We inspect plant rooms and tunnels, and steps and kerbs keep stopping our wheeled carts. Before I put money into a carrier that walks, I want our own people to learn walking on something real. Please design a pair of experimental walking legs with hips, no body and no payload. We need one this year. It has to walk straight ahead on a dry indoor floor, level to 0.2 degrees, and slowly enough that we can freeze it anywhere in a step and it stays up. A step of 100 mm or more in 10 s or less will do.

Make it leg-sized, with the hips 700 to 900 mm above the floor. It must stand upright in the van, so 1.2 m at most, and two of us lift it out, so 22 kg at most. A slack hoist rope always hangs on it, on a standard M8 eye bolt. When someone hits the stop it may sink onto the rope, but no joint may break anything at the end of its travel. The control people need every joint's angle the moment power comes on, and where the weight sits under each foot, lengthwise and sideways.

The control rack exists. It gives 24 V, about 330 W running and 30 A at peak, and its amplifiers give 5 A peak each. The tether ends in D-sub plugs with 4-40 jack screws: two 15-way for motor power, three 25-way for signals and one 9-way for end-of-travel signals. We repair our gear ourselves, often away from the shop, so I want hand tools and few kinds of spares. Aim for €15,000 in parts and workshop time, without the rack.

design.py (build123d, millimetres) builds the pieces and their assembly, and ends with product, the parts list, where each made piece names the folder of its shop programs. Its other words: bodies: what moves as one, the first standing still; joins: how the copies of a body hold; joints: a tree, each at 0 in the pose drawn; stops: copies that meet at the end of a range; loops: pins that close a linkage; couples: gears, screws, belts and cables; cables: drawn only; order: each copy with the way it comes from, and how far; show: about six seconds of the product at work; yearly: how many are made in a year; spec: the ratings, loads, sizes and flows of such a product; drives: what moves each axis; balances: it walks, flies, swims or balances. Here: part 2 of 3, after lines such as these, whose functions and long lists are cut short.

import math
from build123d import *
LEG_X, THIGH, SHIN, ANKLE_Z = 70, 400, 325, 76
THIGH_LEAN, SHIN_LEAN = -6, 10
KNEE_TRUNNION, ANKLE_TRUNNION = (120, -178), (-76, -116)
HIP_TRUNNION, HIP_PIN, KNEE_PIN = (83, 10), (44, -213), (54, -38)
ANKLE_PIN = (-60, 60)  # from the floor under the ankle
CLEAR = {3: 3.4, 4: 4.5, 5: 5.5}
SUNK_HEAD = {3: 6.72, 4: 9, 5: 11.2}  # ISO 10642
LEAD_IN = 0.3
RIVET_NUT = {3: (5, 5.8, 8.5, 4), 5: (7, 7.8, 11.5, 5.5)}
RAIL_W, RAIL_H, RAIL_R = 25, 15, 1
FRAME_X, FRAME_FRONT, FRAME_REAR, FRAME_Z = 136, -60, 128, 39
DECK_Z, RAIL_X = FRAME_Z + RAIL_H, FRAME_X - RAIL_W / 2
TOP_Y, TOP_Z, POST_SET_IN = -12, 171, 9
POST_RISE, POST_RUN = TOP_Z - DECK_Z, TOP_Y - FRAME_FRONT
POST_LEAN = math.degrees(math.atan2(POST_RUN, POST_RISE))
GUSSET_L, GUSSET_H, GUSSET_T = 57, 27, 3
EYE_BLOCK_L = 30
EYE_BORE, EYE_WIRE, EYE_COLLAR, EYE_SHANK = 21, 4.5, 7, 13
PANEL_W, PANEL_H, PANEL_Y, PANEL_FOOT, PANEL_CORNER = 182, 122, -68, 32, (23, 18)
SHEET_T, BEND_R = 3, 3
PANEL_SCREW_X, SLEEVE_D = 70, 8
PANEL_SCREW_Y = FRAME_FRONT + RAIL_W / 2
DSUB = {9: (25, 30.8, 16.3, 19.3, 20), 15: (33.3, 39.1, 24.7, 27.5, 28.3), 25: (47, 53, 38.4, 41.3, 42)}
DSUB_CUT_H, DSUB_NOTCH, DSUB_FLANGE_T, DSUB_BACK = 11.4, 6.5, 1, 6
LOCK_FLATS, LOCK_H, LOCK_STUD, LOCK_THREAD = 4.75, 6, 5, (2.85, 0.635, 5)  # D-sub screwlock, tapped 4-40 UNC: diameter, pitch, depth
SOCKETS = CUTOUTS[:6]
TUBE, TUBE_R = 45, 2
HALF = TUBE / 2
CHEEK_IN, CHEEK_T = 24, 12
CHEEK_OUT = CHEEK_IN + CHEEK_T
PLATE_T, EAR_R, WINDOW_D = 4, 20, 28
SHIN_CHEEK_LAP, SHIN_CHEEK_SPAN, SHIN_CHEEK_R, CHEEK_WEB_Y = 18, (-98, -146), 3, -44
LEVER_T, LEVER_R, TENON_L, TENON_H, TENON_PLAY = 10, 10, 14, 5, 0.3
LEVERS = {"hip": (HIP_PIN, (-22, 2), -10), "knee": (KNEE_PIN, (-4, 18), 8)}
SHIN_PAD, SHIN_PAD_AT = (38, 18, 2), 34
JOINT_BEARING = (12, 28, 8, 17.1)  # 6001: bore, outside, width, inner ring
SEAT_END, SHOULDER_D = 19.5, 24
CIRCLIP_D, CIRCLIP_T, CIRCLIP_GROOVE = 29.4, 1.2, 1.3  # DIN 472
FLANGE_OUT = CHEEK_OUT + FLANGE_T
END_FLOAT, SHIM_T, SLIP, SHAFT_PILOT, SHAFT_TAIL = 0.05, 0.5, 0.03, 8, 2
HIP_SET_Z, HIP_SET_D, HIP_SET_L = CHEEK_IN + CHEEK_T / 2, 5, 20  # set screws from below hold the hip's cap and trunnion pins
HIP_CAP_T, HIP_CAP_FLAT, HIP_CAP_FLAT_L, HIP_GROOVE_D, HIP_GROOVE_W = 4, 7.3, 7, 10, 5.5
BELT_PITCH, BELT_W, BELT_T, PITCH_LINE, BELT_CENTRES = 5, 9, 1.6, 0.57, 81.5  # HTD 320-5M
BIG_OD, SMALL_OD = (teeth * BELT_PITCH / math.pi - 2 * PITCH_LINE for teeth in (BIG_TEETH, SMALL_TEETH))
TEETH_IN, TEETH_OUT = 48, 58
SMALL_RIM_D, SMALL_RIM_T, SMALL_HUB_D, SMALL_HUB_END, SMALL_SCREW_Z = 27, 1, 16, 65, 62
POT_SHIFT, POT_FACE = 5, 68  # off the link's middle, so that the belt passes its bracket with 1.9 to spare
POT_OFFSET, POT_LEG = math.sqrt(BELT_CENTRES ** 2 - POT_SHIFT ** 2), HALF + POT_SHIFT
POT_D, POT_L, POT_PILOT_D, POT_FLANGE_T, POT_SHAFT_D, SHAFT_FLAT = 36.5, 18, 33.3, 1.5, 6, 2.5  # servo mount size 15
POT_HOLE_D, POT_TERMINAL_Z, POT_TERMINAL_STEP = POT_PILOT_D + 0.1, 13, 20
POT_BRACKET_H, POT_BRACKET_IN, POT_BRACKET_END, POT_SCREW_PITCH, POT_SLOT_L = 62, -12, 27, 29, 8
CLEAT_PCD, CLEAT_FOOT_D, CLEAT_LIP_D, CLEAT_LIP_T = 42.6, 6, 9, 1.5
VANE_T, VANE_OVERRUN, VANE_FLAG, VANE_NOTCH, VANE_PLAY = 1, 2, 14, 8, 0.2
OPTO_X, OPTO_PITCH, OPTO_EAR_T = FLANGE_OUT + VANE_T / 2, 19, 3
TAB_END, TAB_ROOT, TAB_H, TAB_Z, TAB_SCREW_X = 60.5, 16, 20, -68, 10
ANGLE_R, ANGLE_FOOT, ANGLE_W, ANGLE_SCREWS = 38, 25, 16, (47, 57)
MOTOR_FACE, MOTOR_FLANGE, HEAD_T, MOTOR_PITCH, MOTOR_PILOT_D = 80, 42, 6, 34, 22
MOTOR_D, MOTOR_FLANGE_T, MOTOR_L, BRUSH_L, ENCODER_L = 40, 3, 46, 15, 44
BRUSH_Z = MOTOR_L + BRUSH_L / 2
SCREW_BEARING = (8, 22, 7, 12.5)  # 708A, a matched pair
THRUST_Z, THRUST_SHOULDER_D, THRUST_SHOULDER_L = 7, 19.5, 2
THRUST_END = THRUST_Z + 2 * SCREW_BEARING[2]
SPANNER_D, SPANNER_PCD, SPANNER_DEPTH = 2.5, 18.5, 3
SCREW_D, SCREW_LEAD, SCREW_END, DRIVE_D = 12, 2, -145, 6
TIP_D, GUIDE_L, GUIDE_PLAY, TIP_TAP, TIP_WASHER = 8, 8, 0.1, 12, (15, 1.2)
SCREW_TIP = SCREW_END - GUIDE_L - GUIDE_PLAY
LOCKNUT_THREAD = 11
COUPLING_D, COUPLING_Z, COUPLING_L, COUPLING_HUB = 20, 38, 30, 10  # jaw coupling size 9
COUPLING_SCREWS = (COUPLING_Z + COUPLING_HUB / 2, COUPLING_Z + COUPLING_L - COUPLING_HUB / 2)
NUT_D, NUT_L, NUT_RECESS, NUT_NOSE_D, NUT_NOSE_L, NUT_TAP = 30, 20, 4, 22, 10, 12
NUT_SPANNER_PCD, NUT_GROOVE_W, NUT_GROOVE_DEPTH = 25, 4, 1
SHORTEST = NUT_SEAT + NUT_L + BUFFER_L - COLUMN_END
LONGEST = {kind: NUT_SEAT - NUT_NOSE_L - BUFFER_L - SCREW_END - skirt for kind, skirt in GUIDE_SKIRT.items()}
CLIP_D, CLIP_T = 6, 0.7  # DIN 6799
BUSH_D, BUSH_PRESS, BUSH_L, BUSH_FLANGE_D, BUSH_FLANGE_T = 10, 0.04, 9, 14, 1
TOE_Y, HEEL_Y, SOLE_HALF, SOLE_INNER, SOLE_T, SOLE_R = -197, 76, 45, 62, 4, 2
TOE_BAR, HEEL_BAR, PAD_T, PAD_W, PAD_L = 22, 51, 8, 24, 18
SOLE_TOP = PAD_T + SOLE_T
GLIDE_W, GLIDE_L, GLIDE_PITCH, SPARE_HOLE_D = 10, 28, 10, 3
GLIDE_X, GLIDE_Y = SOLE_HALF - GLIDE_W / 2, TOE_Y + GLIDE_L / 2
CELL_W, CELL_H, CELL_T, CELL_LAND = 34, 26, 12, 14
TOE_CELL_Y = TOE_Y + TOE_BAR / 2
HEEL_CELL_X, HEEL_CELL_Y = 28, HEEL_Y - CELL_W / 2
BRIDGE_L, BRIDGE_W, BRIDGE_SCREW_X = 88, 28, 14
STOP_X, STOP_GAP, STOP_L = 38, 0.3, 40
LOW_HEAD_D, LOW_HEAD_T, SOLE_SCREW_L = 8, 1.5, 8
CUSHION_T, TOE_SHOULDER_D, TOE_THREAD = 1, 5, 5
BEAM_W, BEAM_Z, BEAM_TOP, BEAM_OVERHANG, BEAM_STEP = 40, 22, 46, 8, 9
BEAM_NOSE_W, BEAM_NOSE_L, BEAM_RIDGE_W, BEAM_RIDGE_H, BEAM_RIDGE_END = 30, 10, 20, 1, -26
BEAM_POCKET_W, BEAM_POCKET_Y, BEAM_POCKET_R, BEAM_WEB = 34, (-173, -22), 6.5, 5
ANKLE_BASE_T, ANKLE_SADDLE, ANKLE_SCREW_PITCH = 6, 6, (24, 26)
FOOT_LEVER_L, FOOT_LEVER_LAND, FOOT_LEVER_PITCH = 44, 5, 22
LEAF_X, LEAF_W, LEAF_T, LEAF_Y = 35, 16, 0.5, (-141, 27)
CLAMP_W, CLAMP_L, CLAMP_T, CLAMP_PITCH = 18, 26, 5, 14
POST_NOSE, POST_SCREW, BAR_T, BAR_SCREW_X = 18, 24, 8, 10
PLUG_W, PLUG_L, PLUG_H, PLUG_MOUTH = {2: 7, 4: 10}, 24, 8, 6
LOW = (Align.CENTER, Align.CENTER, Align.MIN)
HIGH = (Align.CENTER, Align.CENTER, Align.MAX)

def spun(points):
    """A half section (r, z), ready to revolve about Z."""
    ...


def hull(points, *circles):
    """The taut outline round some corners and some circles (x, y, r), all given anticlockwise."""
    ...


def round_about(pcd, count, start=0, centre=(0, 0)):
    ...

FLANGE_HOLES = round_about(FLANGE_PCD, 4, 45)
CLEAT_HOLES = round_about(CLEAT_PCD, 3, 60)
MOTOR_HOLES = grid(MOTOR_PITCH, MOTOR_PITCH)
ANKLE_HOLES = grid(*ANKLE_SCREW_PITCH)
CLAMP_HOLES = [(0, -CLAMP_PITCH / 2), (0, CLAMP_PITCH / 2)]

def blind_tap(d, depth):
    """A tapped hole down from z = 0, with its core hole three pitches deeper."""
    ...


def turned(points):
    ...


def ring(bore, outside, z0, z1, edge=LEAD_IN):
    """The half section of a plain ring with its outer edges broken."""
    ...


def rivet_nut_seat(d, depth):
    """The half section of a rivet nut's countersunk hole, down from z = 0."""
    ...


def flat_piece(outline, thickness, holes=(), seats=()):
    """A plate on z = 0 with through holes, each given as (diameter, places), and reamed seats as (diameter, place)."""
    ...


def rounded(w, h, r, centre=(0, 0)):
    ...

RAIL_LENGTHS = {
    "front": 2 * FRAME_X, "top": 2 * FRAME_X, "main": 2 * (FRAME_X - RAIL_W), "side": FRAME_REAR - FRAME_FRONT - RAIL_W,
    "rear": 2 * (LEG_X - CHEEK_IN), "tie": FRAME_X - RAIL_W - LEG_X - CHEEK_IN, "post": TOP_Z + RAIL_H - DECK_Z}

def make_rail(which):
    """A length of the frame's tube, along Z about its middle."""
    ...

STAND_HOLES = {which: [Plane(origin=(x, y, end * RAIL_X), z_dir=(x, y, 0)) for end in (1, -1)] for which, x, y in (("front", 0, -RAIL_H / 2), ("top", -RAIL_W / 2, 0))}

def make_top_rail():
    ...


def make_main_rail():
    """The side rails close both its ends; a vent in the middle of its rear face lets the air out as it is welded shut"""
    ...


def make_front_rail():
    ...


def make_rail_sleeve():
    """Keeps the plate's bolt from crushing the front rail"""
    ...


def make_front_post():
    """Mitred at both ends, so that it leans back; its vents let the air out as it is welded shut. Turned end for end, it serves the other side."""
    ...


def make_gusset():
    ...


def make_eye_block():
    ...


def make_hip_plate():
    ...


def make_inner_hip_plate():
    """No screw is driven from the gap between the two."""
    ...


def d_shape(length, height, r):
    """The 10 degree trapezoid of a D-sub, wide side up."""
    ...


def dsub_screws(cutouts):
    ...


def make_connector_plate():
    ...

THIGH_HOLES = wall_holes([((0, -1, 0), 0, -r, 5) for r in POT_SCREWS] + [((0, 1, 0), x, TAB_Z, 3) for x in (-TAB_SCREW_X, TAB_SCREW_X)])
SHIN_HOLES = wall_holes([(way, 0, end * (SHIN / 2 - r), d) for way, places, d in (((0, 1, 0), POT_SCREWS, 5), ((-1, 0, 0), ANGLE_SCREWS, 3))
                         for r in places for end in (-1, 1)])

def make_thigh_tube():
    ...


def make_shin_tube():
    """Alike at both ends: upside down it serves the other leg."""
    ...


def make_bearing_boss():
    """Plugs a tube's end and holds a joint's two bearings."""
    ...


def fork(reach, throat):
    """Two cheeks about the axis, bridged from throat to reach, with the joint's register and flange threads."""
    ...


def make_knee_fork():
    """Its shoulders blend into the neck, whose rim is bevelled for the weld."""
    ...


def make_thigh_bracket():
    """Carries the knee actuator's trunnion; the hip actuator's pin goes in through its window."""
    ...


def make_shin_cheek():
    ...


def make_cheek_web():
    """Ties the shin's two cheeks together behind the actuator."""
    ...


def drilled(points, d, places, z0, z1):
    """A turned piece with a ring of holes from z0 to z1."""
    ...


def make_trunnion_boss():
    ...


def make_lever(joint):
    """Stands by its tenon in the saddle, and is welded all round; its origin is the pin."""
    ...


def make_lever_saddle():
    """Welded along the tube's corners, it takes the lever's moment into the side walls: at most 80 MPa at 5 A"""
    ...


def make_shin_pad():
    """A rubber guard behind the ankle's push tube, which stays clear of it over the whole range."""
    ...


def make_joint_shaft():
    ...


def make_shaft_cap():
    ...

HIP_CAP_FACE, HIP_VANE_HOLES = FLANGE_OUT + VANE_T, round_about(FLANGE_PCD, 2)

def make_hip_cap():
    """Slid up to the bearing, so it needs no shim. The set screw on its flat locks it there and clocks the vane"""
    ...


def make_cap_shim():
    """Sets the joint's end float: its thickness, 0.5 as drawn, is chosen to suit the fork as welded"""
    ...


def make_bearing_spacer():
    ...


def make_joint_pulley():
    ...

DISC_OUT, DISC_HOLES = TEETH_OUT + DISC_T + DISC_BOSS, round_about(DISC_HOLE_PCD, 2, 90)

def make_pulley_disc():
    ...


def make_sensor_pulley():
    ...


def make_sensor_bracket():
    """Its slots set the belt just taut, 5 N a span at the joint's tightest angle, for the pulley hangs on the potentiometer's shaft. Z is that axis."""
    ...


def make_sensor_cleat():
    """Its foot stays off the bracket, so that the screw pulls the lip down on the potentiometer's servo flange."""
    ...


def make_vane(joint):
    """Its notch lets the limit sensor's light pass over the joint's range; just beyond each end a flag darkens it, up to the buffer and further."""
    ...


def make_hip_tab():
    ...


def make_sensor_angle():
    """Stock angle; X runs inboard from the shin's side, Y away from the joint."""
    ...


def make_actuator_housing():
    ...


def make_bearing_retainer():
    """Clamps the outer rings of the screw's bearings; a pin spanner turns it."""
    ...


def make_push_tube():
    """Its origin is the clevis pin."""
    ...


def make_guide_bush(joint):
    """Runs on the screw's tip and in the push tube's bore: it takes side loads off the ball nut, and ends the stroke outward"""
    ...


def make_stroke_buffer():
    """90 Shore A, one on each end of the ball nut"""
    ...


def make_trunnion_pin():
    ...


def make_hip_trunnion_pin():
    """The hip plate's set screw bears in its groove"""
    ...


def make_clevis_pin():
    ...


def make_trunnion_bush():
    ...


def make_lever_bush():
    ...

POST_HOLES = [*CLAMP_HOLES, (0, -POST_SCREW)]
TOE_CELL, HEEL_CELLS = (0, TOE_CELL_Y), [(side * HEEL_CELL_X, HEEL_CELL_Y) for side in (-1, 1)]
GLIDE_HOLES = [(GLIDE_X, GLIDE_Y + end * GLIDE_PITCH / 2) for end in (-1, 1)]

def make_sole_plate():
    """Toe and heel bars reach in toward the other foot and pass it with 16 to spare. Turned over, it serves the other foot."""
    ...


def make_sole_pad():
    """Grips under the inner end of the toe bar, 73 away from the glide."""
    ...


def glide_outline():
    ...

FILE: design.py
def make_sole_glide():
    """The toe's outer foot. It is ramped and rounded at both ends, so that it rides over a floor joint if a swinging foot touches down early."""
    with BuildPart() as part:
        extrude(glide_outline(), GLIDE_W, dir=(0, 0, 1))
        with Locations(*[Plane(origin=(y - GLIDE_Y, PAD_T, GLIDE_W / 2), z_dir=(0, 1, 0)) for _, y in GLIDE_HOLES]):
            Hole(3 / 2)
    return part.part


def make_cell_cushion():
    """Lets the sole twist under the toe cell without bending it"""
    return flat_piece(rounded(CELL_LAND, CELL_T, 1), CUSHION_T, [(CLEAR[TOE_SHOULDER_D], [(0, 0)])])


BEAM_TOE, BEAM_HEEL = TOE_CELL_Y - BEAM_OVERHANG, HEEL_CELL_Y + BRIDGE_W / 2
BEAM_KEEL, BRIDGE_SHOULDER = TOE_CELL_Y + BEAM_STEP, BEAM_HEEL - BRIDGE_W
TOE_DECK, HEEL_DECK = SOLE_TOP + CUSHION_T + CELL_H, SOLE_TOP + CELL_H
BRIDGE_T = BEAM_TOP - HEEL_DECK
BRIDGE_HOLES, STOP_HOLES = ([(side * x, HEEL_CELL_Y) for side in (-1, 1)] for x in (BRIDGE_SCREW_X, STOP_X))
LEVER_HOLES = [(0, ANKLE_PIN[0] + side * FOOT_LEVER_PITCH / 2) for side in (-1, 1)]
BAR_HOLES = [(side * BAR_SCREW_X, LEAF_Y[1]) for side in (-1, 1)]
BEAM_TAP = 10


def beam_plan():
    half, tip = BEAM_W / 2, BEAM_NOSE_W / 2
    return [(-tip, BEAM_TOE), (tip, BEAM_TOE), (half, BEAM_TOE + BEAM_NOSE_L), (half, BEAM_HEEL), (-half, BEAM_HEEL), (-half, BEAM_TOE + BEAM_NOSE_L)]


def beam_pocket():
    front, rear = BEAM_POCKET_Y
    return rounded(BEAM_POCKET_W, rear - front, BEAM_POCKET_R, (0, (front + rear) / 2))


def make_foot_beam():
    """Stands on the toe cell; its tail hangs under the heel bridge."""
    with BuildPart() as part:
        with BuildSketch(Plane.XY.offset(BEAM_Z)):
            Polygon(*beam_plan(), align=None)
        extrude(amount=BEAM_TOP - BEAM_Z)
        with Locations((0, BEAM_KEEL, TOE_DECK)):
            Box(BEAM_W, TOE_BAR, TOE_DECK, align=(Align.CENTER, Align.MAX, Align.MAX), mode=Mode.SUBTRACT)
        with Locations((0, BRIDGE_SHOULDER, HEEL_DECK)):
            Box(BEAM_W, BRIDGE_W, BRIDGE_T, align=(Align.CENTER, Align.MIN, Align.MIN), mode=Mode.SUBTRACT)
        with Locations(*[(x, y, HEEL_DECK) for x, y in BRIDGE_HOLES]):
            add(turned(blind_tap(5, BEAM_TAP)), mode=Mode.SUBTRACT)
        extrude(Plane.XY.offset(BEAM_Z) * beam_pocket(), BEAM_TOP - BEAM_WEB - BEAM_Z, mode=Mode.SUBTRACT)
        with BuildSketch(Plane.XY.offset(BEAM_TOP)):
            with Locations(*[(side * (BEAM_W + BEAM_RIDGE_W) / 2, BEAM_RIDGE_END) for side in (-1, 1)]):
                RectangleRounded(BEAM_W, BEAM_HEEL - BEAM_TOE, BEAM_POCKET_R, align=(Align.CENTER, Align.MAX))
        extrude(amount=-BEAM_RIDGE_H, mode=Mode.SUBTRACT)
        with Locations((0, 0, BEAM_TOP)):
            with Locations(TOE_CELL):
                CounterSinkHole(CLEAR[4] / 2, SUNK_HEAD[4] / 2, counter_sink_angle=90)
            with Locations(*ANKLE_HOLES):
                add(turned(blind_tap(5, BEAM_TAP)), mode=Mode.SUBTRACT)
        with Locations(*[Pos(x, y, BEAM_TOP - BEAM_WEB) * Rot(180, 0, 0) for x, y in LEVER_HOLES]):
            CounterSinkHole(CLEAR[4] / 2, SUNK_HEAD[4] / 2, BEAM_WEB, 90)
        with Locations(*[Pos(x, y, BEAM_Z) * Rot(180, 0, 0) for x, y in BAR_HOLES]):
            add(turned(blind_tap(4, BEAM_TAP)), mode=Mode.SUBTRACT)
    return part.part


def bridge_outline():
    return rounded(BRIDGE_L, BRIDGE_W, SOLE_R, (0, HEEL_CELL_Y))


def make_heel_bridge():
    """Lies in the beam's rebate, stands on the two heel cells and carries their stop screws"""
    with BuildPart() as part:
        add(flat_piece(bridge_outline(), BRIDGE_T, [(5, STOP_HOLES)]))
        for d, places in ((5, BRIDGE_HOLES), (4, HEEL_CELLS)):
            with Locations(*[(x, y, BRIDGE_T) for x, y in places]):
                CounterSinkHole(CLEAR[d] / 2, SUNK_HEAD[d] / 2, counter_sink_angle=90)
    return part.part


ANKLE_SEAT = BEAM_TOP - ANKLE_Z
ANKLE_THROAT, ANKLE_REACH, SADDLE_W = ANKLE_SEAT + ANKLE_BASE_T, ANKLE_SEAT - ANKLE_SADDLE, BEAM_W + 0.4


def make_ankle_fork():
    """Sits astride the foot beam; its four countersunk screws locate it."""
    with BuildPart() as part:
        add(fork(ANKLE_REACH, ANKLE_THROAT))
        with Locations((0, ANKLE_SEAT - ANKLE_SADDLE / 2)):
            Box(TUBE, ANKLE_SADDLE, SADDLE_W, mode=Mode.SUBTRACT)
        with Locations(*[Plane(origin=(y, ANKLE_THROAT, x), z_dir=(0, 1, 0)) for x, y in ANKLE_HOLES]):
            CounterSinkHole(CLEAR[5] / 2, SUNK_HEAD[5] / 2, ANKLE_BASE_T, 90)
    return part.part


FOOT_LEVER_H, FOOT_LEVER_TAP = ANKLE_PIN[1] - BEAM_TOP, 8.5


def foot_lever_outline():
    half, land = FOOT_LEVER_L / 2, FOOT_LEVER_LAND - FOOT_LEVER_H
    return hull([(-half, land), (-half, -FOOT_LEVER_H), (half, -FOOT_LEVER_H), (half, land)], (0, 0, LEVER_R))


def make_foot_lever():
    """Its two countersunk screws line it up with the beam."""
    with BuildPart() as part:
        add(flat_piece(foot_lever_outline(), LEVER_T, seats=[(BUSH_D, (0, 0))]))
        with Locations(*[Plane(origin=(y - ANKLE_PIN[0], -FOOT_LEVER_H, LEVER_T / 2), z_dir=(0, -1, 0)) for _, y in LEVER_HOLES]):
            add(turned(blind_tap(4, FOOT_LEVER_TAP)), mode=Mode.SUBTRACT)
    return part.part


def make_leaf():
    """Steadies the sole lengthwise against the beam, and leaves the weight to the load cells."""
    outline = rounded(LEAF_W, LEAF_Y[1] - LEAF_Y[0] + CLAMP_L, 1, (0, sum(LEAF_Y) / 2))
    return flat_piece(outline, LEAF_T, [(CLEAR[4], [(0, end + y) for end in LEAF_Y for _, y in CLAMP_HOLES])])


def make_leaf_post():
    return flat_piece(rounded(CLAMP_W, CLAMP_L + POST_NOSE, 2, (0, -POST_NOSE / 2)), BEAM_Z - SOLE_TOP, [(CLEAR[4], POST_HOLES)])


def make_leaf_clamp():
    return flat_piece(rounded(CLAMP_W, CLAMP_L, 2), CLAMP_T, [(CLEAR[4], CLAMP_HOLES)])


BAR_THREADS = [(side * LEAF_X, y) for side in (-1, 1) for _, y in CLAMP_HOLES]


def make_leaf_bar():
    with BuildPart() as part:
        add(flat_piece(rounded(2 * LEAF_X + CLAMP_W, CLAMP_L, 2), BAR_T, [(4, BAR_THREADS)]))
        with Locations(*[Pos(x, 0) * Rot(180, 0, 0) for x, _ in BAR_HOLES]):
            CounterSinkHole(CLEAR[4] / 2, SUNK_HEAD[4] / 2, counter_sink_angle=90)
    return part.part


# ================================================================ bought parts
HEX_KEY = {"cap": {3: 2.5, 4: 3, 5: 4}, "low": {3: 2, 4: 2.5, 5: 3}, "set": {3: 1.5, 4: 2, 5: 2.5}}
CAP_HEAD, BUTTON_HEAD = {3: 5.5, 4: 7, 5: 8.5}, {3: 5.7, 4: 7.6, 5: 9.5}


def make_screw(standard, d, length):
    r, tip = d / 2, 0.12 * d
    shank = [(0, -length), (r - tip, -length), (r, tip - length)]
    if standard == "ISO4762":
        head, top, key = CAP_HEAD[d] / 2, d, HEX_KEY["cap"][d]
        outline = [(r, 0), (head, 0), (head, 0.9 * d), (0.9 * head, top)]
    elif standard == "ISO7380":
        head, top, key = BUTTON_HEAD[d] / 2, 0.55 * d, HEX_KEY["low"][d]
        outline = [(r, 0), (head, 0), (head, 0.15 * top), (0.9 * head, 0.4 * top), (0.68 * head, 0.78 * top), (0.44 * head, top)]
    elif standard == "ISO10642":
        top, key = 0, HEX_KEY["low"][d]
        outline = [(r, r - SUNK_HEAD[d] / 2), (SUNK_HEAD[d] / 2, 0)]
    else:
        top, key, outline = 0, HEX_KEY["set"][d], [(r, 0)]
    with BuildPart() as part:
        revolve(spun([*shank, *outline, (0, top)]), Axis.Z)
        with BuildSketch(Plane.XY.offset(top)):
            RegularPolygon(key / 2, 6, major_radius=False)
        extrude(amount=-0.42 * d, mode=Mode.SUBTRACT)
    return part.part


def make_nut(d, flats, height):
    with BuildPart() as part:
        with BuildSketch():
            RegularPolygon(flats / 2, 6, major_radius=False)
        extrude(amount=height)
        revolve(spun(ring(d, flats + 2, 0, height, 1)), Axis.Z, mode=Mode.INTERSECT)
    return part.part


def make_locknut():
    with BuildPart() as part:
        add(make_nut(8, 13, 6.8))
        revolve(spun(ring(8, 12.2, 6.8, 9.2, 0.9)), Axis.Z)
    return part.part


def make_rivet_nut(d):
    """The bulge that setting raises behind the wall is left off"""
    _, _, length, thread_start = RIVET_NUT[d]
    bore, sleeve = d / 2, d / 2 + 0.4
    return turned([(sleeve, 0), *rivet_nut_seat(d, length)[1:-1], (bore, -length), (bore, -thread_start), (sleeve, -thread_start)])


def make_washer(outside, thickness):
    with BuildPart() as part:
        Cylinder(outside / 2, thickness, align=LOW)
        Hole(5.3 / 2)
    return part.part


def make_shoulder_screw():
    """Its shoulder seats on the toe cell, so that the cushion stays free to give."""
    shoulder, seat = TOE_SHOULDER_D / 2, -SOLE_T - CUSHION_T
    with BuildPart() as part:
        revolve(spun([(0, seat - TOE_THREAD), (1.6, seat - TOE_THREAD), (2, seat - TOE_THREAD + 0.4), (2, seat), (shoulder, seat), (shoulder, 0),
                      (4.5, 0), (4.5, 2.2), (4.2, 2.5), (0, 2.5)]), Axis.Z)
        with BuildSketch(Plane.XY.offset(2.5)):
            RegularPolygon(HEX_KEY["low"][4] / 2, 6, major_radius=False)
        extrude(amount=-2, mode=Mode.SUBTRACT)
    return part.part


def make_sole_screw():
    """Its thin head stays 1 off the floor when the foot stands on its heel pad's slope."""
    head = LOW_HEAD_D / 2
    with BuildPart() as part:
        revolve(spun([(0, -SOLE_SCREW_L), (1.6, -SOLE_SCREW_L), (2, 0.4 - SOLE_SCREW_L), (2, 0), (head, 0), (head, LOW_HEAD_T - LEAD_IN),
                      (head - LEAD_IN, LOW_HEAD_T), (0, LOW_HEAD_T)]), Axis.Z)
        with BuildSketch(Plane.XY.offset(LOW_HEAD_T)):
            RegularPolygon(HEX_KEY["set"][4] / 2, 6, major_radius=False)
        extrude(amount=-2, mode=Mode.SUBTRACT)
    return part.part


def make_screwlock():
    """Holds a D-sub socket down, and takes the jack screw of the tether's plug."""
    with BuildPart() as part:
        with BuildSketch():
            RegularPolygon(LOCK_FLATS / 2, 6, major_radius=False, rotation=30)
        extrude(amount=LOCK_H)
        Cylinder(3 / 2, LOCK_STUD, align=HIGH)
        with Locations((0, 0, LOCK_H)):
            Hole(LOCK_THREAD[0] / 2, LOCK_THREAD[2])
    return part.part


def make_inner_ring(bearing):
    bore, _, width, land = bearing
    return turned([(bore / 2, 0), (land / 2, 0), (land / 2, width), (bore / 2, width)])


def make_outer_ring(bearing):
    _, outside, width, land = bearing
    return turned(ring(land + 0.6, outside, 0, width))


def make_circlip():
    with BuildPart() as part:
        with BuildSketch():
            Circle(CIRCLIP_D / 2)
            Circle(CIRCLIP_D / 2 - 2.6, mode=Mode.SUBTRACT)
            with Locations((-5.2, 10.6), (5.2, 10.6)):
                Circle(2.4)
                Circle(1, mode=Mode.SUBTRACT)
            Rectangle(7, CIRCLIP_D, align=(Align.CENTER, Align.MIN), mode=Mode.SUBTRACT)
        extrude(amount=CIRCLIP_T)
    return part.part


def make_e_clip():
    with BuildPart() as part:
        with BuildSketch():
            Circle(CLIP_D)
            Circle(CLIP_D / 2, mode=Mode.SUBTRACT)
            Rectangle(CLIP_D, 5.3, align=(Align.MIN, Align.CENTER), mode=Mode.SUBTRACT)
        extrude(amount=CLIP_T)
    return part.part


def make_eye_bolt():
    centre = EYE_COLLAR + EYE_BORE / 2 + EYE_WIRE
    with BuildPart() as part:
        revolve(spun([(0, -EYE_SHANK), (3.2, -EYE_SHANK), (4, 1 - EYE_SHANK), (4, 0), (9, 0), (9, 3), (5, EYE_COLLAR + 2), (0, EYE_COLLAR + 2)]), Axis.Z)
        with Locations(Plane.XZ * Pos(0, centre)):
            Torus((EYE_BORE + EYE_WIRE) / 2, EYE_WIRE / 2)
    return part.part


def make_dsub(ways):
    """A socket with its flange on z = 0 and its mouth up."""
    pitch, flange, shell, rear, _ = DSUB[ways]
    with BuildPart() as part:
        add(flat_piece(rounded(flange, 12.5, 1), DSUB_FLANGE_T, [(3.1, [(-pitch / 2, 0), (pitch / 2, 0)])]))
        extrude(d_shape(shell + 0.8, 7.9, 2.4), 7)
        extrude(d_shape(rear + 0.4, 10.7, 2), -DSUB_BACK)
        with BuildSketch(Plane.XY.offset(7)):
            for count, y in ((ways // 2 + 1, 1.42), (ways // 2, -1.42)):
                with Locations((0, y)), GridLocations(2.77, 0, count, 1):
                    Rectangle(1.2, 1.2)
        extrude(amount=-4, mode=Mode.SUBTRACT)
    return part.part


def make_motor():
    """Can and gearhead, with the flange on z = 0; bearings and gears are inside."""
    with BuildPart() as part:
        add(flat_piece(rounded(MOTOR_FLANGE, MOTOR_FLANGE, 2), MOTOR_FLANGE_T, [(CLEAR[3], MOTOR_HOLES)]))
        Cylinder(MOTOR_D / 2, MOTOR_L, align=LOW)
        Cylinder((MOTOR_PILOT_D - SLIP) / 2, 2, align=HIGH)
        Cylinder((DRIVE_D + 0.05) / 2, 40, mode=Mode.SUBTRACT)
    return part.part


def make_brush_housing():
    with BuildPart() as part:
        with Locations((0, 0, MOTOR_L)):
            Cylinder(MOTOR_D / 2, BRUSH_L, align=LOW)
        for plane, d, reach in ((Plane.XZ, 11, 2), (Plane.YZ, 5, 1.5)):
            with Locations(plane * Pos(0, BRUSH_Z)):
                Cylinder(d / 2, MOTOR_D + 2 * reach)
    return part.part


ENCODER_END, ENCODER_LEAD = MOTOR_L + BRUSH_L + ENCODER_L, (-5, -13)


def make_encoder():
    with BuildPart() as part:
        revolve(spun([(0, MOTOR_L + BRUSH_L), (MOTOR_D / 2, MOTOR_L + BRUSH_L), (MOTOR_D / 2, ENCODER_END - 1), (MOTOR_D / 2 - 1, ENCODER_END), (0, ENCODER_END)]), Axis.Z)
        with Locations((*ENCODER_LEAD, ENCODER_END)):
            Cylinder(4, 2, align=LOW)
    return part.part


def flatted(points, z0, z1):
    """A 6 mm shaft with a flat toward -y from z0 to z1."""
    with BuildPart() as part:
        revolve(spun(points), Axis.Z)
        with Locations((0, -SHAFT_FLAT, z0)):
            Box(DRIVE_D, 1, z1 - z0, align=(Align.CENTER, Align.MAX, Align.MIN), mode=Mode.SUBTRACT)
    return part.part


def make_motor_shaft():
    tip = COUPLING_Z + COUPLING_L - COUPLING_HUB - MOTOR_FACE
    return flatted([(0, tip), (DRIVE_D / 2, tip), (DRIVE_D / 2, 20), (0, 20)], tip, -8)


def make_ball_screw():
    """Its ball track is left plain"""
    journal, drive, thread_end, top = SCREW_BEARING[0] / 2, DRIVE_D / 2, THRUST_END + LOCKNUT_THREAD, COUPLING_Z + COUPLING_HUB
    tip = [(0, SCREW_TIP + TIP_TAP), (5 / 2, SCREW_TIP + TIP_TAP), (5 / 2, SCREW_TIP), (TIP_D / 2 - LEAD_IN, SCREW_TIP), (TIP_D / 2, SCREW_TIP + LEAD_IN), (TIP_D / 2, SCREW_END)]
    return flatted([*tip, (SCREW_D / 2 - 0.5, SCREW_END), (SCREW_D / 2, SCREW_END + 0.5), (SCREW_D / 2, THRUST_Z), (journal, THRUST_Z), (journal, thread_end),
                    (drive, thread_end), (drive, top), (0, top)], COUPLING_Z + 1, top)


def make_ball_nut():
    """Its threaded nose points down from z = 0. A pin spanner holds it by its top face, and the set screw finds its groove at any angle."""
    bore, body, lower, upper = (SCREW_D + 0.05) / 2, (NUT_D - SLIP) / 2, (NUT_L - NUT_GROOVE_W) / 2, (NUT_L + NUT_GROOVE_W) / 2
    floor = NUT_D / 2 - NUT_GROOVE_DEPTH
    return drilled([(bore, -NUT_NOSE_L), (NUT_NOSE_D / 2, -NUT_NOSE_L), (NUT_NOSE_D / 2, 0), (body, 0), (body, lower), (floor, lower), (floor, upper), (body, upper),
                    (body, NUT_L), (bore, NUT_L)], SPANNER_D, round_about(NUT_SPANNER_PCD, 2), NUT_L - SPANNER_DEPTH, NUT_L)


def make_coupling():
    with BuildPart() as part:
        revolve(spun(ring(DRIVE_D + 0.02, COUPLING_D, COUPLING_Z, COUPLING_Z + COUPLING_L)), Axis.Z)
        with Locations(*[Plane.XZ * Pos(0, z) for z in COUPLING_SCREWS]):
            Cylinder(4 / 2, COUPLING_D, align=LOW, mode=Mode.SUBTRACT)
    return part.part


def make_potentiometer():
    """Servo mount, with its face on z = 0 and three terminals on its side."""
    bore, body, pilot = (POT_SHAFT_D + 0.05) / 2, POT_D / 2, POT_PILOT_D / 2
    with BuildPart() as part:
        revolve(spun([(bore, -1.5), (pilot, -1.5), (pilot, 0), (body, 0), (body, POT_FLANGE_T), (body - 1.75, POT_FLANGE_T), (body - 1.75, POT_FLANGE_T + 2.5),
                      (body, POT_FLANGE_T + 2.5), (body, POT_L - 0.5), (body - 0.5, POT_L), (bore, POT_L)]), Axis.Z)
        with Locations((0, 0, POT_TERMINAL_Z)), PolarLocations(body, 3, -POT_TERMINAL_STEP, 3 * POT_TERMINAL_STEP):
            Cylinder(1, 7, rotation=(0, 90, 0))
    return part.part


def make_pot_shaft():
    tip = TEETH_IN - POT_FACE
    return flatted([(0, tip), (POT_SHAFT_D / 2, tip), (POT_SHAFT_D / 2, POT_L + 6), (0, POT_L + 6)], tip, -3)


def make_belt():
    """The joint is at the origin, the sensor toward -y. Its back only, without the teeth"""
    with BuildPart() as part:
        for grow, mode in ((BELT_T, Mode.ADD), (0, Mode.SUBTRACT)):
            extrude(hull([], (0, 0, BIG_OD / 2 + grow), (0, -BELT_CENTRES, SMALL_OD / 2 + grow)), BELT_W, dir=(0, 0, 1), mode=mode)
    return part.part


def make_photo_sensor(upright):
    """Its fork stands up from the mounting face, or lies along it toward +y."""
    with BuildPart() as part:
        add(flat_piece(rounded(25.4, 7, 2), OPTO_EAR_T, [(3.2, [(-OPTO_PITCH / 2, 0), (OPTO_PITCH / 2, 0)])]))
        with Locations((0, 0 if upright else 7)):
            Box(13, *((7, 14) if upright else (26, 7)), align=LOW)
        with Locations((0, 0, 5) if upright else (0, 15.5, 0)):
            Box(5, 10, 10, align=LOW, mode=Mode.SUBTRACT)
    return part.part


def make_load_cell():
    """S-beam with a twin hole, tapped M4 above and below."""
    with BuildPart() as part:
        with BuildSketch(Plane.XZ):
            with Locations((0, CELL_H / 2)):
                Rectangle(CELL_W, CELL_H - 2)
                Rectangle(CELL_LAND, CELL_H)
                with GridLocations(5.6, 0, 2, 1):
                    Circle(3.2, mode=Mode.SUBTRACT)
                with Locations((6, 7), (-6, -7)):
                    SlotOverall(CELL_W - 4, 1.6, mode=Mode.SUBTRACT)
        extrude(amount=CELL_T / 2, both=True)
        with Locations((0, 0, 3), (0, 0, CELL_H - 3)):
            Cylinder(4 / 2, 6, mode=Mode.SUBTRACT)
    return part.part


def make_cable_clip(width, height):
    """A stick-on base with a hoop that opens at one side; the cables run along y."""
    with BuildPart() as part:
        Box(max(19, width + 2), 19, 1.5, align=LOW)
        with BuildSketch(Plane.XZ):
            with Locations((0, 1.5)):
                Rectangle(width + 2, height + 1, align=(Align.CENTER, Align.MIN))
                Rectangle(width, height, align=(Align.CENTER, Align.MIN), mode=Mode.SUBTRACT)
                Rectangle(width, 0.8, align=(Align.MIN, Align.MIN), mode=Mode.SUBTRACT)
        extrude(amount=3, both=True)
    return part.part


def keyed(ways, play):
    """The section of a connector's mouth, with one corner cut off as its key."""
    with BuildSketch() as section:
        with Locations((0, PLUG_H / 2)):
            Rectangle(PLUG_W[ways] - 2 - play, PLUG_H - 2 - play)
        chamfer(section.vertices().sort_by_distance((PLUG_L, 0, 0))[0], 1.5)
    return Plane.XZ.offset(-PLUG_MOUTH / 2) * section.sketch


def make_lead_socket(ways):
    """Lies on z = 0, with its mouth toward +y and the latch's catch on top."""
    mouth = PLUG_MOUTH / 2
    with BuildPart() as part:
        with Locations((0, mouth)):
            Box(PLUG_W[ways], PLUG_L / 2 + mouth, PLUG_H, align=(Align.CENTER, Align.MAX, Align.MIN))
        extrude(keyed(ways, 0), PLUG_MOUTH, dir=(0, -1, 0), mode=Mode.SUBTRACT)
        with BuildSketch(Plane.YZ):
            Polygon((-2, PLUG_H), (0, PLUG_H), (-2, PLUG_H + 0.8), align=None)
        extrude(amount=1.5, both=True)
    return part.part


def make_lead_plug(ways):
    """As it sits in its socket, with the latch hooked over the catch."""
    mouth, top = PLUG_MOUTH / 2, PLUG_H
    with BuildPart() as part:
        with Locations((0, mouth, 0.5)):
            Box(PLUG_W[ways], PLUG_L / 2 - mouth, PLUG_H - 0.5, align=(Align.CENTER, Align.MIN, Align.MIN))
        extrude(keyed(ways, 0.2), PLUG_MOUTH - 0.2, dir=(0, -1, 0))
        with BuildSketch(Plane.YZ):
            Polygon((10, top), (10, top + 1.8), (-4, top + 1.8), (-4, top + 1), (-2.1, top + 0.2), (-2.1, top + 1), (8, top + 1), (8, top), align=None)
        extrude(amount=1.5, both=True)
    return part.part


def make_wrap(bore, wall, length):
    """Tape or a cable tie round a bundle that runs along z."""
    with BuildPart() as part:
        Cylinder(bore / 2 + wall, length)
        Hole(bore / 2)
    return part.part


# ================================================================ where things stand
SIDES = {1: "left", -1: "right"}
PLATE = Plane.YZ.location
KNEE_AT = Vector(0, 0, ANKLE_Z) + Vector(0, 0, SHIN).rotate(Axis.X, SHIN_LEAN)
HIP_AT = KNEE_AT + Vector(0, 0, THIGH).rotate(Axis.X, THIGH_LEAN)
PELVIS = Pos(HIP_AT)
PANEL = PELVIS * Plane(origin=(0, PANEL_Y, DECK_Z), x_dir=(-1, 0, 0), z_dir=(0, 1, 0)).location
FLIP = Rot(0, 180, 0)
UP, DOWN, FRONT, REAR, OUT, IN = (0, 0, 1), (0, 0, -1), (0, -1, 0), (0, 1, 0), (1, 0, 0), (-1, 0, 0)


def facing(z_dir, x_dir=None, origin=(0, 0, 0)):
    return Plane(origin=origin, x_dir=x_dir, z_dir=z_dir).location


def outboard(side):
    """Z across the robot toward that side, Y up the link."""
    return facing((side, 0, 0), (0, side, 0))


def point(frame, *xyz):
    return list((frame * Pos(*xyz)).position)


def way(frame, *xyz):
    return list((frame * Pos(*xyz)).position - frame.position)

class Leg:
    """The frames of one leg's links, and the names of their bodies."""

    def __init__(self, index, side):
        self.index, self.side = index, side
        self.frame = {
            "pelvis": PELVIS * Pos(side * LEG_X, 0, 0),
            "thigh": PELVIS * Pos(side * LEG_X, 0, 0) * Rot(THIGH_LEAN, 0, 0),
            "shin": Pos(KNEE_AT) * Pos(side * LEG_X, 0, 0) * Rot(SHIN_LEAN, 0, 0),
            "foot": Pos(side * LEG_X, 0, 0)}
        self.thigh, self.shin, self.foot = (self.frame[link] for link in ("thigh", "shin", "foot"))
        self.body = {link: link if link == "pelvis" else f"{SIDES[side]} {link}" for link in self.frame}
        self.shin_tube = self.shin * Pos(0, 0, -SHIN / 2) * Rot(0, 180 * (side < 0), 0)
        self.clamps = [self.foot * Pos(x, y, BEAM_Z + LEAF_T) for y in LEAF_Y for x in (-LEAF_X, LEAF_X)]
        self.rivet_nuts = {d: [at * mouth.location for at, holes in ((self.thigh, THIGH_HOLES), (self.shin_tube, SHIN_HOLES)) for mouth, size in holes if size == d]
                           for d in RIVET_NUT}
        self.toe_cell = self.foot * Pos(*TOE_CELL, SOLE_TOP + CUSHION_T)
        self.heel_cells = [self.foot * Pos(x, y, SOLE_TOP) * Rot(0, 0, 90) for x, y in HEEL_CELLS]
        self.tab = self.thigh * facing((0, 1, 0), (-side, 0, 0), (0, HALF, TAB_Z))
        self.angles = [self.shin * facing((0, side * away, 0), (-side, 0, 0), (-side * HALF, 0, z + away * ANGLE_R)) for z, away in ((0, -1), (-SHIN, 1))]

    def sole(self, thickness, y, z):
        return self.foot * Pos(0, y, z) * (Pos() if self.side > 0 else Pos(0, 0, thickness) * FLIP)

    def aimed(self, link, at, up, along):
        """A frame on a link, with x counted outboard: Z is up, Y along."""
        at, up, along = (Vector(self.side * x, y, z) for x, y, z in (at, up, along))
        return self.frame[link] * facing(up, along.cross(up), at)


# For each joint: the link above and below, the link and height of the fork and of the boss, trunnion and pin
LAYOUT = {
    "hip": ("pelvis", "thigh", ("pelvis", 0), ("thigh", 0), HIP_TRUNNION, HIP_PIN),
    "knee": ("thigh", "shin", ("thigh", -THIGH), ("shin", 0), KNEE_TRUNNION, KNEE_PIN),
    "ankle": ("shin", "foot", ("foot", ANKLE_Z), ("shin", -SHIN), ANKLE_TRUNNION, ANKLE_PIN)}


class Joint:
    """The frames of one joint, its actuator and its sensors."""

    def __init__(self, index, leg, kind):
        upper, lower, (fork_link, fork_z), (boss_link, boss_z), trunnion, pin = LAYOUT[kind]
        side, toward, web = leg.side, 1 if kind == "ankle" else -1, -1 if kind == "hip" else 1
        self.index, self.leg, self.kind, self.name = index, leg, kind, f"{SIDES[side]} {kind}"
        self.upper, self.lower, self.fork_body, self.boss_body = (leg.body[link] for link in (upper, lower, fork_link, boss_link))
        centre = leg.frame[fork_link] * Pos(0, 0, fork_z)
        self.fork = centre * outboard(side)
        self.cap = self.fork * FLIP
        self.vane = centre * Pos(-side * OPTO_X - VANE_T / 2, 0, 0) * PLATE
        self.boss = leg.frame[boss_link] * Pos(0, 0, boss_z) * outboard(side) * Rot(0, 0, 180 * (toward > 0))
        self.bracket = leg.frame[boss_link] * facing((side, 0, 0), (0, web, 0), (0, -web * POT_SHIFT, boss_z + toward * POT_OFFSET))
        self.belt = self.boss * Pos(0, 0, (TEETH_IN + TEETH_OUT - BELT_W) / 2) * Rot(0, 0, toward * web * side * math.degrees(math.asin(POT_SHIFT / BELT_CENTRES)))
        self.pot = self.bracket * Pos(0, 0, POT_FACE) * Rot(0, 0, -90 * side * web)
        self.bracket_screws = [self.bracket * facing((1, 0, 0), None, (POT_LEG + SHEET_T, end * POT_SCREW_PITCH / 2, 0)) for end in (-1, 1)]
        self.cleats = [self.bracket * Pos(x, y, POT_FACE) for x, y in CLEAT_HOLES]
        if kind == "hip":
            self.opto = leg.thigh * facing((0, 1, 0), (-1, 0, 0), (-side * OPTO_X, HALF + SHEET_T, TAB_Z))
            self.tab_screws = [leg.tab * Pos(x, 0, SHEET_T) for x in (-TAB_SCREW_X, TAB_SCREW_X)]
        else:
            self.angle = leg.angles[kind == "ankle"]
            self.opto = self.angle * Pos(OPTO_X - HALF, 0, 0) * Rot(90, 0, 0)
            self.tab_screws = [self.angle * facing((1, 0, 0), None, (SHEET_T, r - ANGLE_R, 0)) for r in ANGLE_SCREWS]
        mount, self.pin = leg.frame[upper] * Pos(0, *trunnion), leg.frame[lower] * Pos(0, *pin) * outboard(side)
        self.ears = [mount * outboard(s) for s in (side, -side)]
        if kind in LEVERS:
            self.lever = leg.frame[lower] * Pos(-LEVER_T / 2, *pin) * PLATE
            self.saddle = leg.aimed(lower, (0, HALF, pin[1] + LEVERS[kind][2]), REAR, UP)
        line = mount.position - self.pin.position
        self.length = line.length
        self.actuator = Pos(mount.position) * Rot(math.degrees(math.atan2(-line.Y, line.Z)), 0, 0) * Rot(0, 0, 180 * (kind != "ankle"))
        self.motor, self.tube = self.actuator * Pos(0, 0, MOTOR_FACE), self.actuator * Pos(0, 0, -self.length)
        self.clip = facing((side, 0, 0), way(self.actuator, 0, 1, 0), self.pin.position)
        self.stroke = [SHORTEST - self.length, LONGEST[kind] - self.length]


LEGS = [Leg(index, side) for index, side in enumerate(SIDES)]
JOINTS = [Joint(3 * leg.index + k, leg, kind) for leg in LEGS for k, kind in enumerate(LAYOUT)]
HIPS, KNEES, ANKLES = (JOINTS[k::3] for k in range(3))
LOWER = [j for j in JOINTS if j.kind != "hip"]
ACROSS, LENGTHWISE = facing((1, 0, 0), (0, 1, 0)), facing((0, -1, 0), (1, 0, 0))
DECK = PELVIS * Pos(0, 0, FRAME_Z + RAIL_H / 2)
FRONT_RAIL, TOP_RAIL = DECK * Pos(0, PANEL_SCREW_Y, 0) * ACROSS, PELVIS * Pos(0, TOP_Y + RAIL_W / 2, TOP_Z + RAIL_H / 2) * ACROSS
STAND_NUTS = [rail * mouth.location for rail, which in ((FRONT_RAIL, "front"), (TOP_RAIL, "top")) for mouth in STAND_HOLES[which]]
SOCKET_AT = [PANEL * Pos(x, y, 0) * FLIP for _, x, y in SOCKETS]
HARNESS_Y, HARNESS_Z, SHIN_CLIP_Z, FRONT_CLIP_Z, INNER_CLIP_Z = -8.5, -241, -190, -39, (-241, -222)
TOE_CLIP_X = (27, -32)

RELIEF_X, RELIEF_Y = 29, -RAIL_W / 2  # clips on the main rail take the cables' pull off the sockets
RAIL_CLIPS = [g.frame["pelvis"] * Pos(0, RELIEF_Y, DECK_Z) for g in LEGS]
RAIL_HARNESS_CLIPS = [*[g.frame["pelvis"] * Pos(g.side * RELIEF_X, RELIEF_Y, DECK_Z) for g in LEGS], PELVIS * Pos(0, RELIEF_Y, DECK_Z) * Rot(0, 0, 90)]


def side_face(link, side, y, z):
    return link * facing((side, 0, 0), (0, side, 0), (side * HALF, y, z))


def clip_places(leg):
    """Thigh front, thigh inside, shin inside, and both sides of the toe cell."""
    return [leg.thigh * facing((0, -1, 0), (0, 0, 1), (leg.side * 4, -HALF, FRONT_CLIP_Z)),
            side_face(leg.thigh, -leg.side, HARNESS_Y, INNER_CLIP_Z[0]), side_face(leg.shin, -leg.side, 0, INNER_CLIP_Z[1]),
            *[leg.foot * Pos(leg.side * x, TOE_CELL_Y, SOLE_TOP) * Rot(0, 0, 90) for x in TOE_CLIP_X]]


def hip_set_screw(frame, floor):
    """Under a hip seat, with its tip on that radius."""
    return frame * facing(FRONT, None, (0, -floor - HIP_SET_L, HIP_SET_Z))


# Each lead's connector: link, the piece that its socket is stuck on, place (x outboard), that face's normal, and the way to the plug
LAP_X = HALF + PLATE_T
MOTOR_PLUGS = {
    "hip motor": ("pelvis", "Inner hip plate", (-HIP_SET_Z, 52, FRAME_Z), UP, REAR),
    "knee motor": ("thigh", "Thigh bracket", (LAP_X, 64, -168), OUT, REAR),
    "ankle motor": ("thigh", "Thigh tube", (-HALF, HARNESS_Y, -275), IN, DOWN)}
SIGNAL_PLUGS = {
    "hip encoder": ("pelvis", "Hip plate", (HIP_SET_Z, 52, FRAME_Z), UP, REAR),
    "knee encoder": ("thigh", "Thigh bracket", (LAP_X, 64, -186), OUT, REAR),
    "ankle encoder": ("thigh", "Thigh tube", (HALF, -14, -285), OUT, DOWN),
    "hip pot": ("thigh", "Thigh tube", (HALF, 11, -120), OUT, DOWN),
    "knee pot": ("shin", "Shin cheek", (LAP_X, 9, -118), OUT, DOWN),
    "ankle pot": ("shin", "Shin tube", (HALF, -6, -222), OUT, DOWN),
    "hip limit": ("thigh", "Thigh tube", (-HALF, 6, -104), IN, DOWN),
    "knee limit": ("shin", "Shin tube", (0, -HALF, -72), FRONT, IN),
    "ankle limit": ("shin", "Shin tube", (0, -HALF, -197), FRONT, IN),
    "toe cell": ("foot", "Foot beam", (BEAM_W / 2, -110, 38), OUT, FRONT),
    "inner cell": ("foot", "Foot beam", (0, 28.5, BEAM_TOP), UP, OUT),
    "outer cell": ("foot", "Foot beam", (0, 39.5, BEAM_TOP), UP, OUT)}
PLUGS = MOTOR_PLUGS | SIGNAL_PLUGS


def plug_at(leg, name):
    link, _, *place = PLUGS[name]
    return leg.aimed(link, *place)


# Tape round the six load cell leads, and ties round the leads of each leg: link, place and direction
TAPE = ("pelvis", (33, -90, 21), (-0.4, 0.1, -1))
KNEE_BOW = (-66, -385)
HARNESS_TIE = ("thigh", (38.5, *KNEE_BOW), (0, -0.2, -1))
LEAD_TIES = [("thigh", (45, -13, -165), DOWN), ("thigh", (60, -72, -378), (0, -0.4, -1))]


def wrap_at(leg, link, at, along):
    return leg.frame[link] * facing((leg.side * along[0], *along[1:]), None, (leg.side * at[0], *at[1:]))


SCREWS = {
    "Plate screw": ("ISO7380", 3, 12), "Plate bolt": ("ISO4762", 5, 30), "Hip set screw": ("ISO4026", HIP_SET_D, HIP_SET_L), "Vane screw": ("ISO7380", 3, 5),
    "Cap screw": ("ISO7380", 4, 12), "Pulley screw": ("ISO7380", 4, 35), "Bracket screw": ("ISO4762", 5, 16),
    "Cleat screw": ("ISO7380", 3, 6), "Pulley set screw": ("ISO4026", 3, 5), "Tab screw": ("ISO7380", 3, 12), "Limit screw": ("ISO4762", 3, 6),
    "Coupling screw": ("ISO4026", 4, 6), "Motor screw": ("ISO4762", 3, 8), "Nut set screw": ("ISO4026", 3, 4), "Trunnion screw": ("ISO4762", 3, 10),
    "Tip screw": ("ISO7380", 5, 10), "Fork screw": ("ISO10642", 5, 14), "Lever screw": ("ISO10642", 4, 12), "Bar screw": ("ISO10642", 4, 16),
    "Cell screw": ("ISO10642", 4, 12), "Bridge screw": ("ISO10642", 5, 16), "Stop screw": ("ISO4026", 5, STOP_L), "Glide screw": ("ISO7380", 3, 10),
    "Post screw": ("ISO4762", 4, 14), "Toe clamp screw": ("ISO4762", 4, 20), "Heel clamp screw": ("ISO4762", 4, 12), "Frame screw": ("ISO4762", 5, 12)}

if __name__ == "__main__":
    front_rail, main_rail, top_rail, side_rail = make_front_rail(), make_main_rail(), make_top_rail(), make_rail("side")
    rear_rail, rear_tie, rear_post, front_post = make_rail("rear"), make_rail("tie"), make_rail("post"), make_front_post()
    gusset, eye_block, hip_plate, connector_plate = make_gusset(), make_eye_block(), make_hip_plate(), make_connector_plate()
    thigh_tube, shin_tube, boss, knee_fork = make_thigh_tube(), make_shin_tube(), make_bearing_boss(), make_knee_fork()
    thigh_bracket, shin_cheek, cheek_web, trunnion_boss, shin_pad = make_thigh_bracket(), make_shin_cheek(), make_cheek_web(), make_trunnion_boss(), make_shin_pad()
    levers, lever_saddle, inner_hip_plate, hip_cap = {kind: make_lever(kind) for kind in LEVERS}, make_lever_saddle(), make_inner_hip_plate(), make_hip_cap()
    shaft, cap, spacer, pulley, disc = make_joint_shaft(), make_shaft_cap(), make_bearing_spacer(), make_joint_pulley(), make_pulley_disc()
    sensor_pulley, sensor_bracket, cleat, hip_tab, sensor_angle = make_sensor_pulley(), make_sensor_bracket(), make_sensor_cleat(), make_hip_tab(), make_sensor_angle()
    vanes = {kind: make_vane(kind) for kind in LAYOUT}
    housing, retainer, push_tube, clevis_pin = make_actuator_housing(), make_bearing_retainer(), make_push_tube(), make_clevis_pin()
    trunnion_pin, hip_trunnion_pin, trunnion_bush, lever_bush = make_trunnion_pin(), make_hip_trunnion_pin(), make_trunnion_bush(), make_lever_bush()
    guide_bush, ankle_guide_bush, stroke_buffer, tip_washer = make_guide_bush("hip"), make_guide_bush("ankle"), make_stroke_buffer(), make_washer(*TIP_WASHER)
    sole_glide, cell_cushion, shoulder_screw, screwlock = make_sole_glide(), make_cell_cushion(), make_shoulder_screw(), make_screwlock()
    sole_plate, sole_pad, foot_beam, ankle_fork, foot_lever = make_sole_plate(), make_sole_pad(), make_foot_beam(), make_ankle_fork(), make_foot_lever()
    heel_bridge, sole_screw, stop_nut = make_heel_bridge(), make_sole_screw(), make_nut(5, 8, 2.7)
    leaf, leaf_post, leaf_clamp, leaf_bar = make_leaf(), make_leaf_post(), make_leaf_clamp(), make_leaf_bar()
    motor, brush_housing, encoder, motor_shaft = make_motor(), make_brush_housing(), make_encoder(), make_motor_shaft()
    ball_screw, ball_nut, coupling, locknut = make_ball_screw(), make_ball_nut(), make_coupling(), make_locknut()
    joint_inner, joint_outer = make_inner_ring(JOINT_BEARING), make_outer_ring(JOINT_BEARING)
    screw_inner, screw_outer = make_inner_ring(SCREW_BEARING), make_outer_ring(SCREW_BEARING)
    circlip, e_clip, washer, load_cell = make_circlip(), make_e_clip(), make_washer(10, 1), make_load_cell()
    pot, pot_shaft, belt, flat_sensor, upright_sensor = make_potentiometer(), make_pot_shaft(), make_belt(), make_photo_sensor(False), make_photo_sensor(True)
    cap_shim, rivet_nut = make_cap_shim(), {d: make_rivet_nut(d) for d in RIVET_NUT}
    dsub = {ways: make_dsub(ways) for ways in DSUB}
    cable_clip, harness_clip = make_cable_clip(10, 5), make_cable_clip(20, 12)
    lead_socket, lead_plug = {ways: make_lead_socket(ways) for ways in PLUG_W}, {ways: make_lead_plug(ways) for ways in PLUG_W}
    tape_wrap, harness_tie, lead_tie = make_wrap(11, 1, 19), make_wrap(10, 1, 2.5), make_wrap(6.5, 1, 2.5)
    screw = {name: make_screw(*size) for name, size in SCREWS.items()}
    joint_seats, screw_seats = (SEAT_END - JOINT_BEARING[2], -SEAT_END), (THRUST_Z + SCREW_BEARING[2], THRUST_Z)
    rear_y, lap_x = FRAME_REAR - RAIL_W / 2, (HALF, -LAP_X)

    assembly = Compound(children=[
        FRONT_RAIL * front_rail,  # Front rail-1
        DECK * Pos(0, -RAIL_W / 2, 0) * ACROSS * main_rail,  # Main rail-1
        DECK * Pos(0, rear_y, 0) * ACROSS * rear_rail,  # Rear rail-1
        TOP_RAIL * top_rail,  # Top rail-1
        *[DECK * Pos(s * RAIL_X, FRAME_REAR - RAIL_LENGTHS["side"] / 2, 0) * LENGTHWISE * side_rail for s in SIDES],  # Side rail
        *[DECK * Pos(s * (LEG_X + CHEEK_IN + RAIL_LENGTHS["tie"] / 2), rear_y, 0) * ACROSS * rear_tie for s in SIDES],  # Rear tie
        *[PELVIS * Pos(s * RAIL_X, FRAME_FRONT + POST_SET_IN + POST_RUN / 2, DECK_Z + POST_RISE / 2) * Rot(180 * (s < 0) - POST_LEAN, 0, 0) * front_post for s in SIDES],  # Front post
        *[PELVIS * Pos(s * RAIL_X, TOP_Y + RAIL_W + RAIL_H / 2, DECK_Z + RAIL_LENGTHS["post"] / 2) * rear_post for s in SIDES],  # Rear post
        *[PELVIS * Pos(s * FRAME_X, TOP_Y + GUSSET_L / 2, TOP_Z + RAIL_H - GUSSET_H / 2) * outboard(s) * gusset for s in SIDES],  # Gusset
        PELVIS * Pos(0, TOP_Y + RAIL_W + EYE_BLOCK_L / 2, TOP_Z + RAIL_H) * eye_block,  # Eye block-1
        PELVIS * Pos(0, TOP_Y + RAIL_W + EYE_BLOCK_L / 2, TOP_Z + RAIL_H) * make_eye_bolt(),  # Lifting eye-1
        *[g.frame["pelvis"] * Pos(g.side * HIP_SET_Z - CHEEK_T / 2, 0, 0) * PLATE * hip_plate for g in LEGS],  # Hip plate
        *[g.frame["pelvis"] * Pos(-g.side * HIP_SET_Z - CHEEK_T / 2, 0, 0) * PLATE * inner_hip_plate for g in LEGS],  # Inner hip plate
        PANEL * connector_plate,  # Connector plate-1
        *[at * dsub[15] for at in SOCKET_AT[:2]],  # Motor socket
        *[at * dsub[25] for at in SOCKET_AT[2:5]],  # Signal socket
        SOCKET_AT[5] * dsub[9],  # Limit socket-1
        *[PANEL * Pos(x, y, -DSUB_FLANGE_T) * FLIP * screwlock for x, y in dsub_screws(SOCKETS)],  # Socket screw
        *[PELVIS * Pos(s * PANEL_SCREW_X, PANEL_SCREW_Y, DECK_Z + SHEET_T) * screw["Plate screw"] for s in SIDES],  # Plate screw
        PELVIS * Pos(0, PANEL_SCREW_Y, DECK_Z + SHEET_T) * screw["Plate bolt"],  # Plate bolt-1
        PELVIS * Pos(0, PANEL_SCREW_Y, FRAME_Z) * make_rail_sleeve(),  # Rail sleeve-1
        PELVIS * Pos(0, PANEL_SCREW_Y, FRAME_Z) * FLIP * make_nut(5, 8, 4.7),  # Plate nut-1

        *[g.thigh * thigh_tube for g in LEGS],  # Thigh tube
        *[j.fork * knee_fork for j in KNEES],  # Knee fork
        *[g.thigh * Pos(x, 0, 0) * PLATE * thigh_bracket for g in LEGS for x in lap_x],  # Thigh bracket
        *[g.shin_tube * shin_tube for g in LEGS],  # Shin tube
        *[g.shin * Pos(x, 0, 0) * PLATE * shin_cheek for g in LEGS for x in lap_x],  # Shin cheek
        *[g.aimed("shin", (0, CHEEK_WEB_Y, ANKLE_TRUNNION[1]), FRONT, UP) * cheek_web for g in LEGS],  # Cheek web
        *[g.shin * facing((0, -1, 0), (1, 0, 0), (0, -HALF, SHIN_PAD_AT - SHIN)) * shin_pad for g in LEGS],  # Shin pad
        *[j.boss * boss for j in JOINTS],  # Bearing boss
        *[ear * trunnion_boss for j in LOWER for ear in sorted(j.ears, key=lambda e: -way(e, 0, 0, 1)[0])],  # Trunnion boss
        *[j.saddle * lever_saddle for j in HIPS + KNEES],  # Lever saddle
        *[j.lever * levers["hip"] for j in HIPS],  # Lever
        *[j.lever * levers["knee"] for j in KNEES],  # Knee lever
        *[j.pin * lever_bush for j in JOINTS],  # Lever bush
        *[at * rivet_nut[5] for g in LEGS for at in g.rivet_nuts[5]],  # Rivet nut M5
        *[at * rivet_nut[5] for at in STAND_NUTS],  # Rivet nut M5
        *[at * screw["Frame screw"] for at in STAND_NUTS],  # Frame screw
        *[at * rivet_nut[3] for g in LEGS for at in g.rivet_nuts[3]],  # Rivet nut M3
        *[PELVIS * Pos(s * PANEL_SCREW_X, PANEL_SCREW_Y, DECK_Z) * rivet_nut[3] for s in SIDES],  # Rivet nut M3
        *[at * cable_clip for g in LEGS for at in clip_places(g)],  # Cable clip
        *[at * cable_clip for at in RAIL_CLIPS],  # Cable clip
        *[side_face(link, g.side, HARNESS_Y, z) * harness_clip for g in LEGS for link, z in ((g.thigh, HARNESS_Z), (g.shin, SHIN_CLIP_Z))],  # Harness clip
        *[at * harness_clip for at in RAIL_HARNESS_CLIPS],  # Harness clip
        *[plug_at(g, name) * lead_socket[2] for g in LEGS for name in MOTOR_PLUGS],  # Motor lead socket
        *[plug_at(g, name) * lead_plug[2] for g in LEGS for name in MOTOR_PLUGS],  # Motor lead plug
        *[plug_at(g, name) * lead_socket[4] for g in LEGS for name in SIGNAL_PLUGS],  # Signal lead socket
        *[plug_at(g, name) * lead_plug[4] for g in LEGS for name in SIGNAL_PLUGS],  # Signal lead plug
        wrap_at(LEGS[0], *TAPE) * tape_wrap,  # Tape wrap-1
        *[wrap_at(g, *HARNESS_TIE) * harness_tie for g in LEGS],  # Harness tie
        *[wrap_at(g, *place) * lead_tie for g in LEGS for place in LEAD_TIES],  # Lead tie

        *[j.boss * Pos(0, 0, z) * joint_outer for j in JOINTS for z in joint_seats],  # Joint bearing outer
        *[j.fork * Pos(0, 0, z) * joint_inner for j in JOINTS for z in joint_seats],  # Joint bearing inner
        *[j.boss * spacer for j in JOINTS],  # Bearing spacer
        *[j.boss * Pos(0, 0, -SEAT_END - CIRCLIP_T) * circlip for j in JOINTS],  # Circlip
        *[j.fork * shaft for j in JOINTS],  # Joint shaft
        *[j.cap * Pos(0, 0, CHEEK_OUT) * cap_shim for j in LOWER],  # Cap shim
        *[j.cap * cap for j in LOWER],  # Shaft cap
        *[j.cap * hip_cap for j in HIPS],  # Hip cap
        *[j.vane * vanes["hip"] for j in HIPS],  # Hip vane
        *[j.vane * vanes["knee"] for j in KNEES],  # Knee vane
        *[j.vane * vanes["ankle"] for j in ANKLES],  # Ankle vane
        *[j.cap * Pos(x, y, FLANGE_OUT + VANE_T) * screw["Cap screw"] for j in LOWER for x, y in FLANGE_HOLES],  # Cap screw
        *[j.cap * Pos(x, y, FLANGE_OUT) * FLIP * screw["Vane screw"] for j in HIPS for x, y in HIP_VANE_HOLES],  # Vane screw
        *[hip_set_screw(*seat) * screw["Hip set screw"] for j in HIPS for seat in [(j.cap, HIP_CAP_FLAT), *[(ear, HIP_GROOVE_D / 2) for ear in j.ears]]],  # Hip set screw
        *[j.fork * pulley for j in JOINTS],  # Joint pulley
        *[j.fork * disc for j in JOINTS],  # Pulley disc
        *[j.fork * Pos(x, y, DISC_OUT) * screw["Pulley screw"] for j in JOINTS for x, y in FLANGE_HOLES],  # Pulley screw
        *[j.belt * belt for j in JOINTS],  # Belt
        *[j.bracket * sensor_bracket for j in JOINTS],  # Sensor bracket
        *[at * washer for j in JOINTS for at in j.bracket_screws],  # Bracket washer
        *[at * Pos(0, 0, 1) * screw["Bracket screw"] for j in JOINTS for at in j.bracket_screws],  # Bracket screw
        *[j.pot * pot for j in JOINTS],  # Potentiometer
        *[j.bracket * Pos(0, 0, POT_FACE) * Rot(0, 0, -90) * pot_shaft for j in JOINTS],  # Potentiometer shaft
        *[at * cleat for j in JOINTS for at in j.cleats],  # Sensor cleat
        *[at * Pos(0, 0, POT_FLANGE_T + CLEAT_LIP_T) * screw["Cleat screw"] for j in JOINTS for at in j.cleats],  # Cleat screw
        *[j.bracket * Rot(0, 0, 180) * sensor_pulley for j in JOINTS],  # Sensor pulley
        *[j.bracket * facing((-1, 0, 0), None, (-SHAFT_FLAT - 5, 0, SMALL_SCREW_Z)) * screw["Pulley set screw"] for j in JOINTS],  # Pulley set screw
        *[g.tab * hip_tab for g in LEGS],  # Hip tab
        *[j.angle * sensor_angle for j in LOWER],  # Sensor angle
        *[at * screw["Tab screw"] for j in JOINTS for at in j.tab_screws],  # Tab screw
        *[j.opto * flat_sensor for j in HIPS],  # Hip limit sensor
        *[j.opto * upright_sensor for j in LOWER],  # Limit sensor
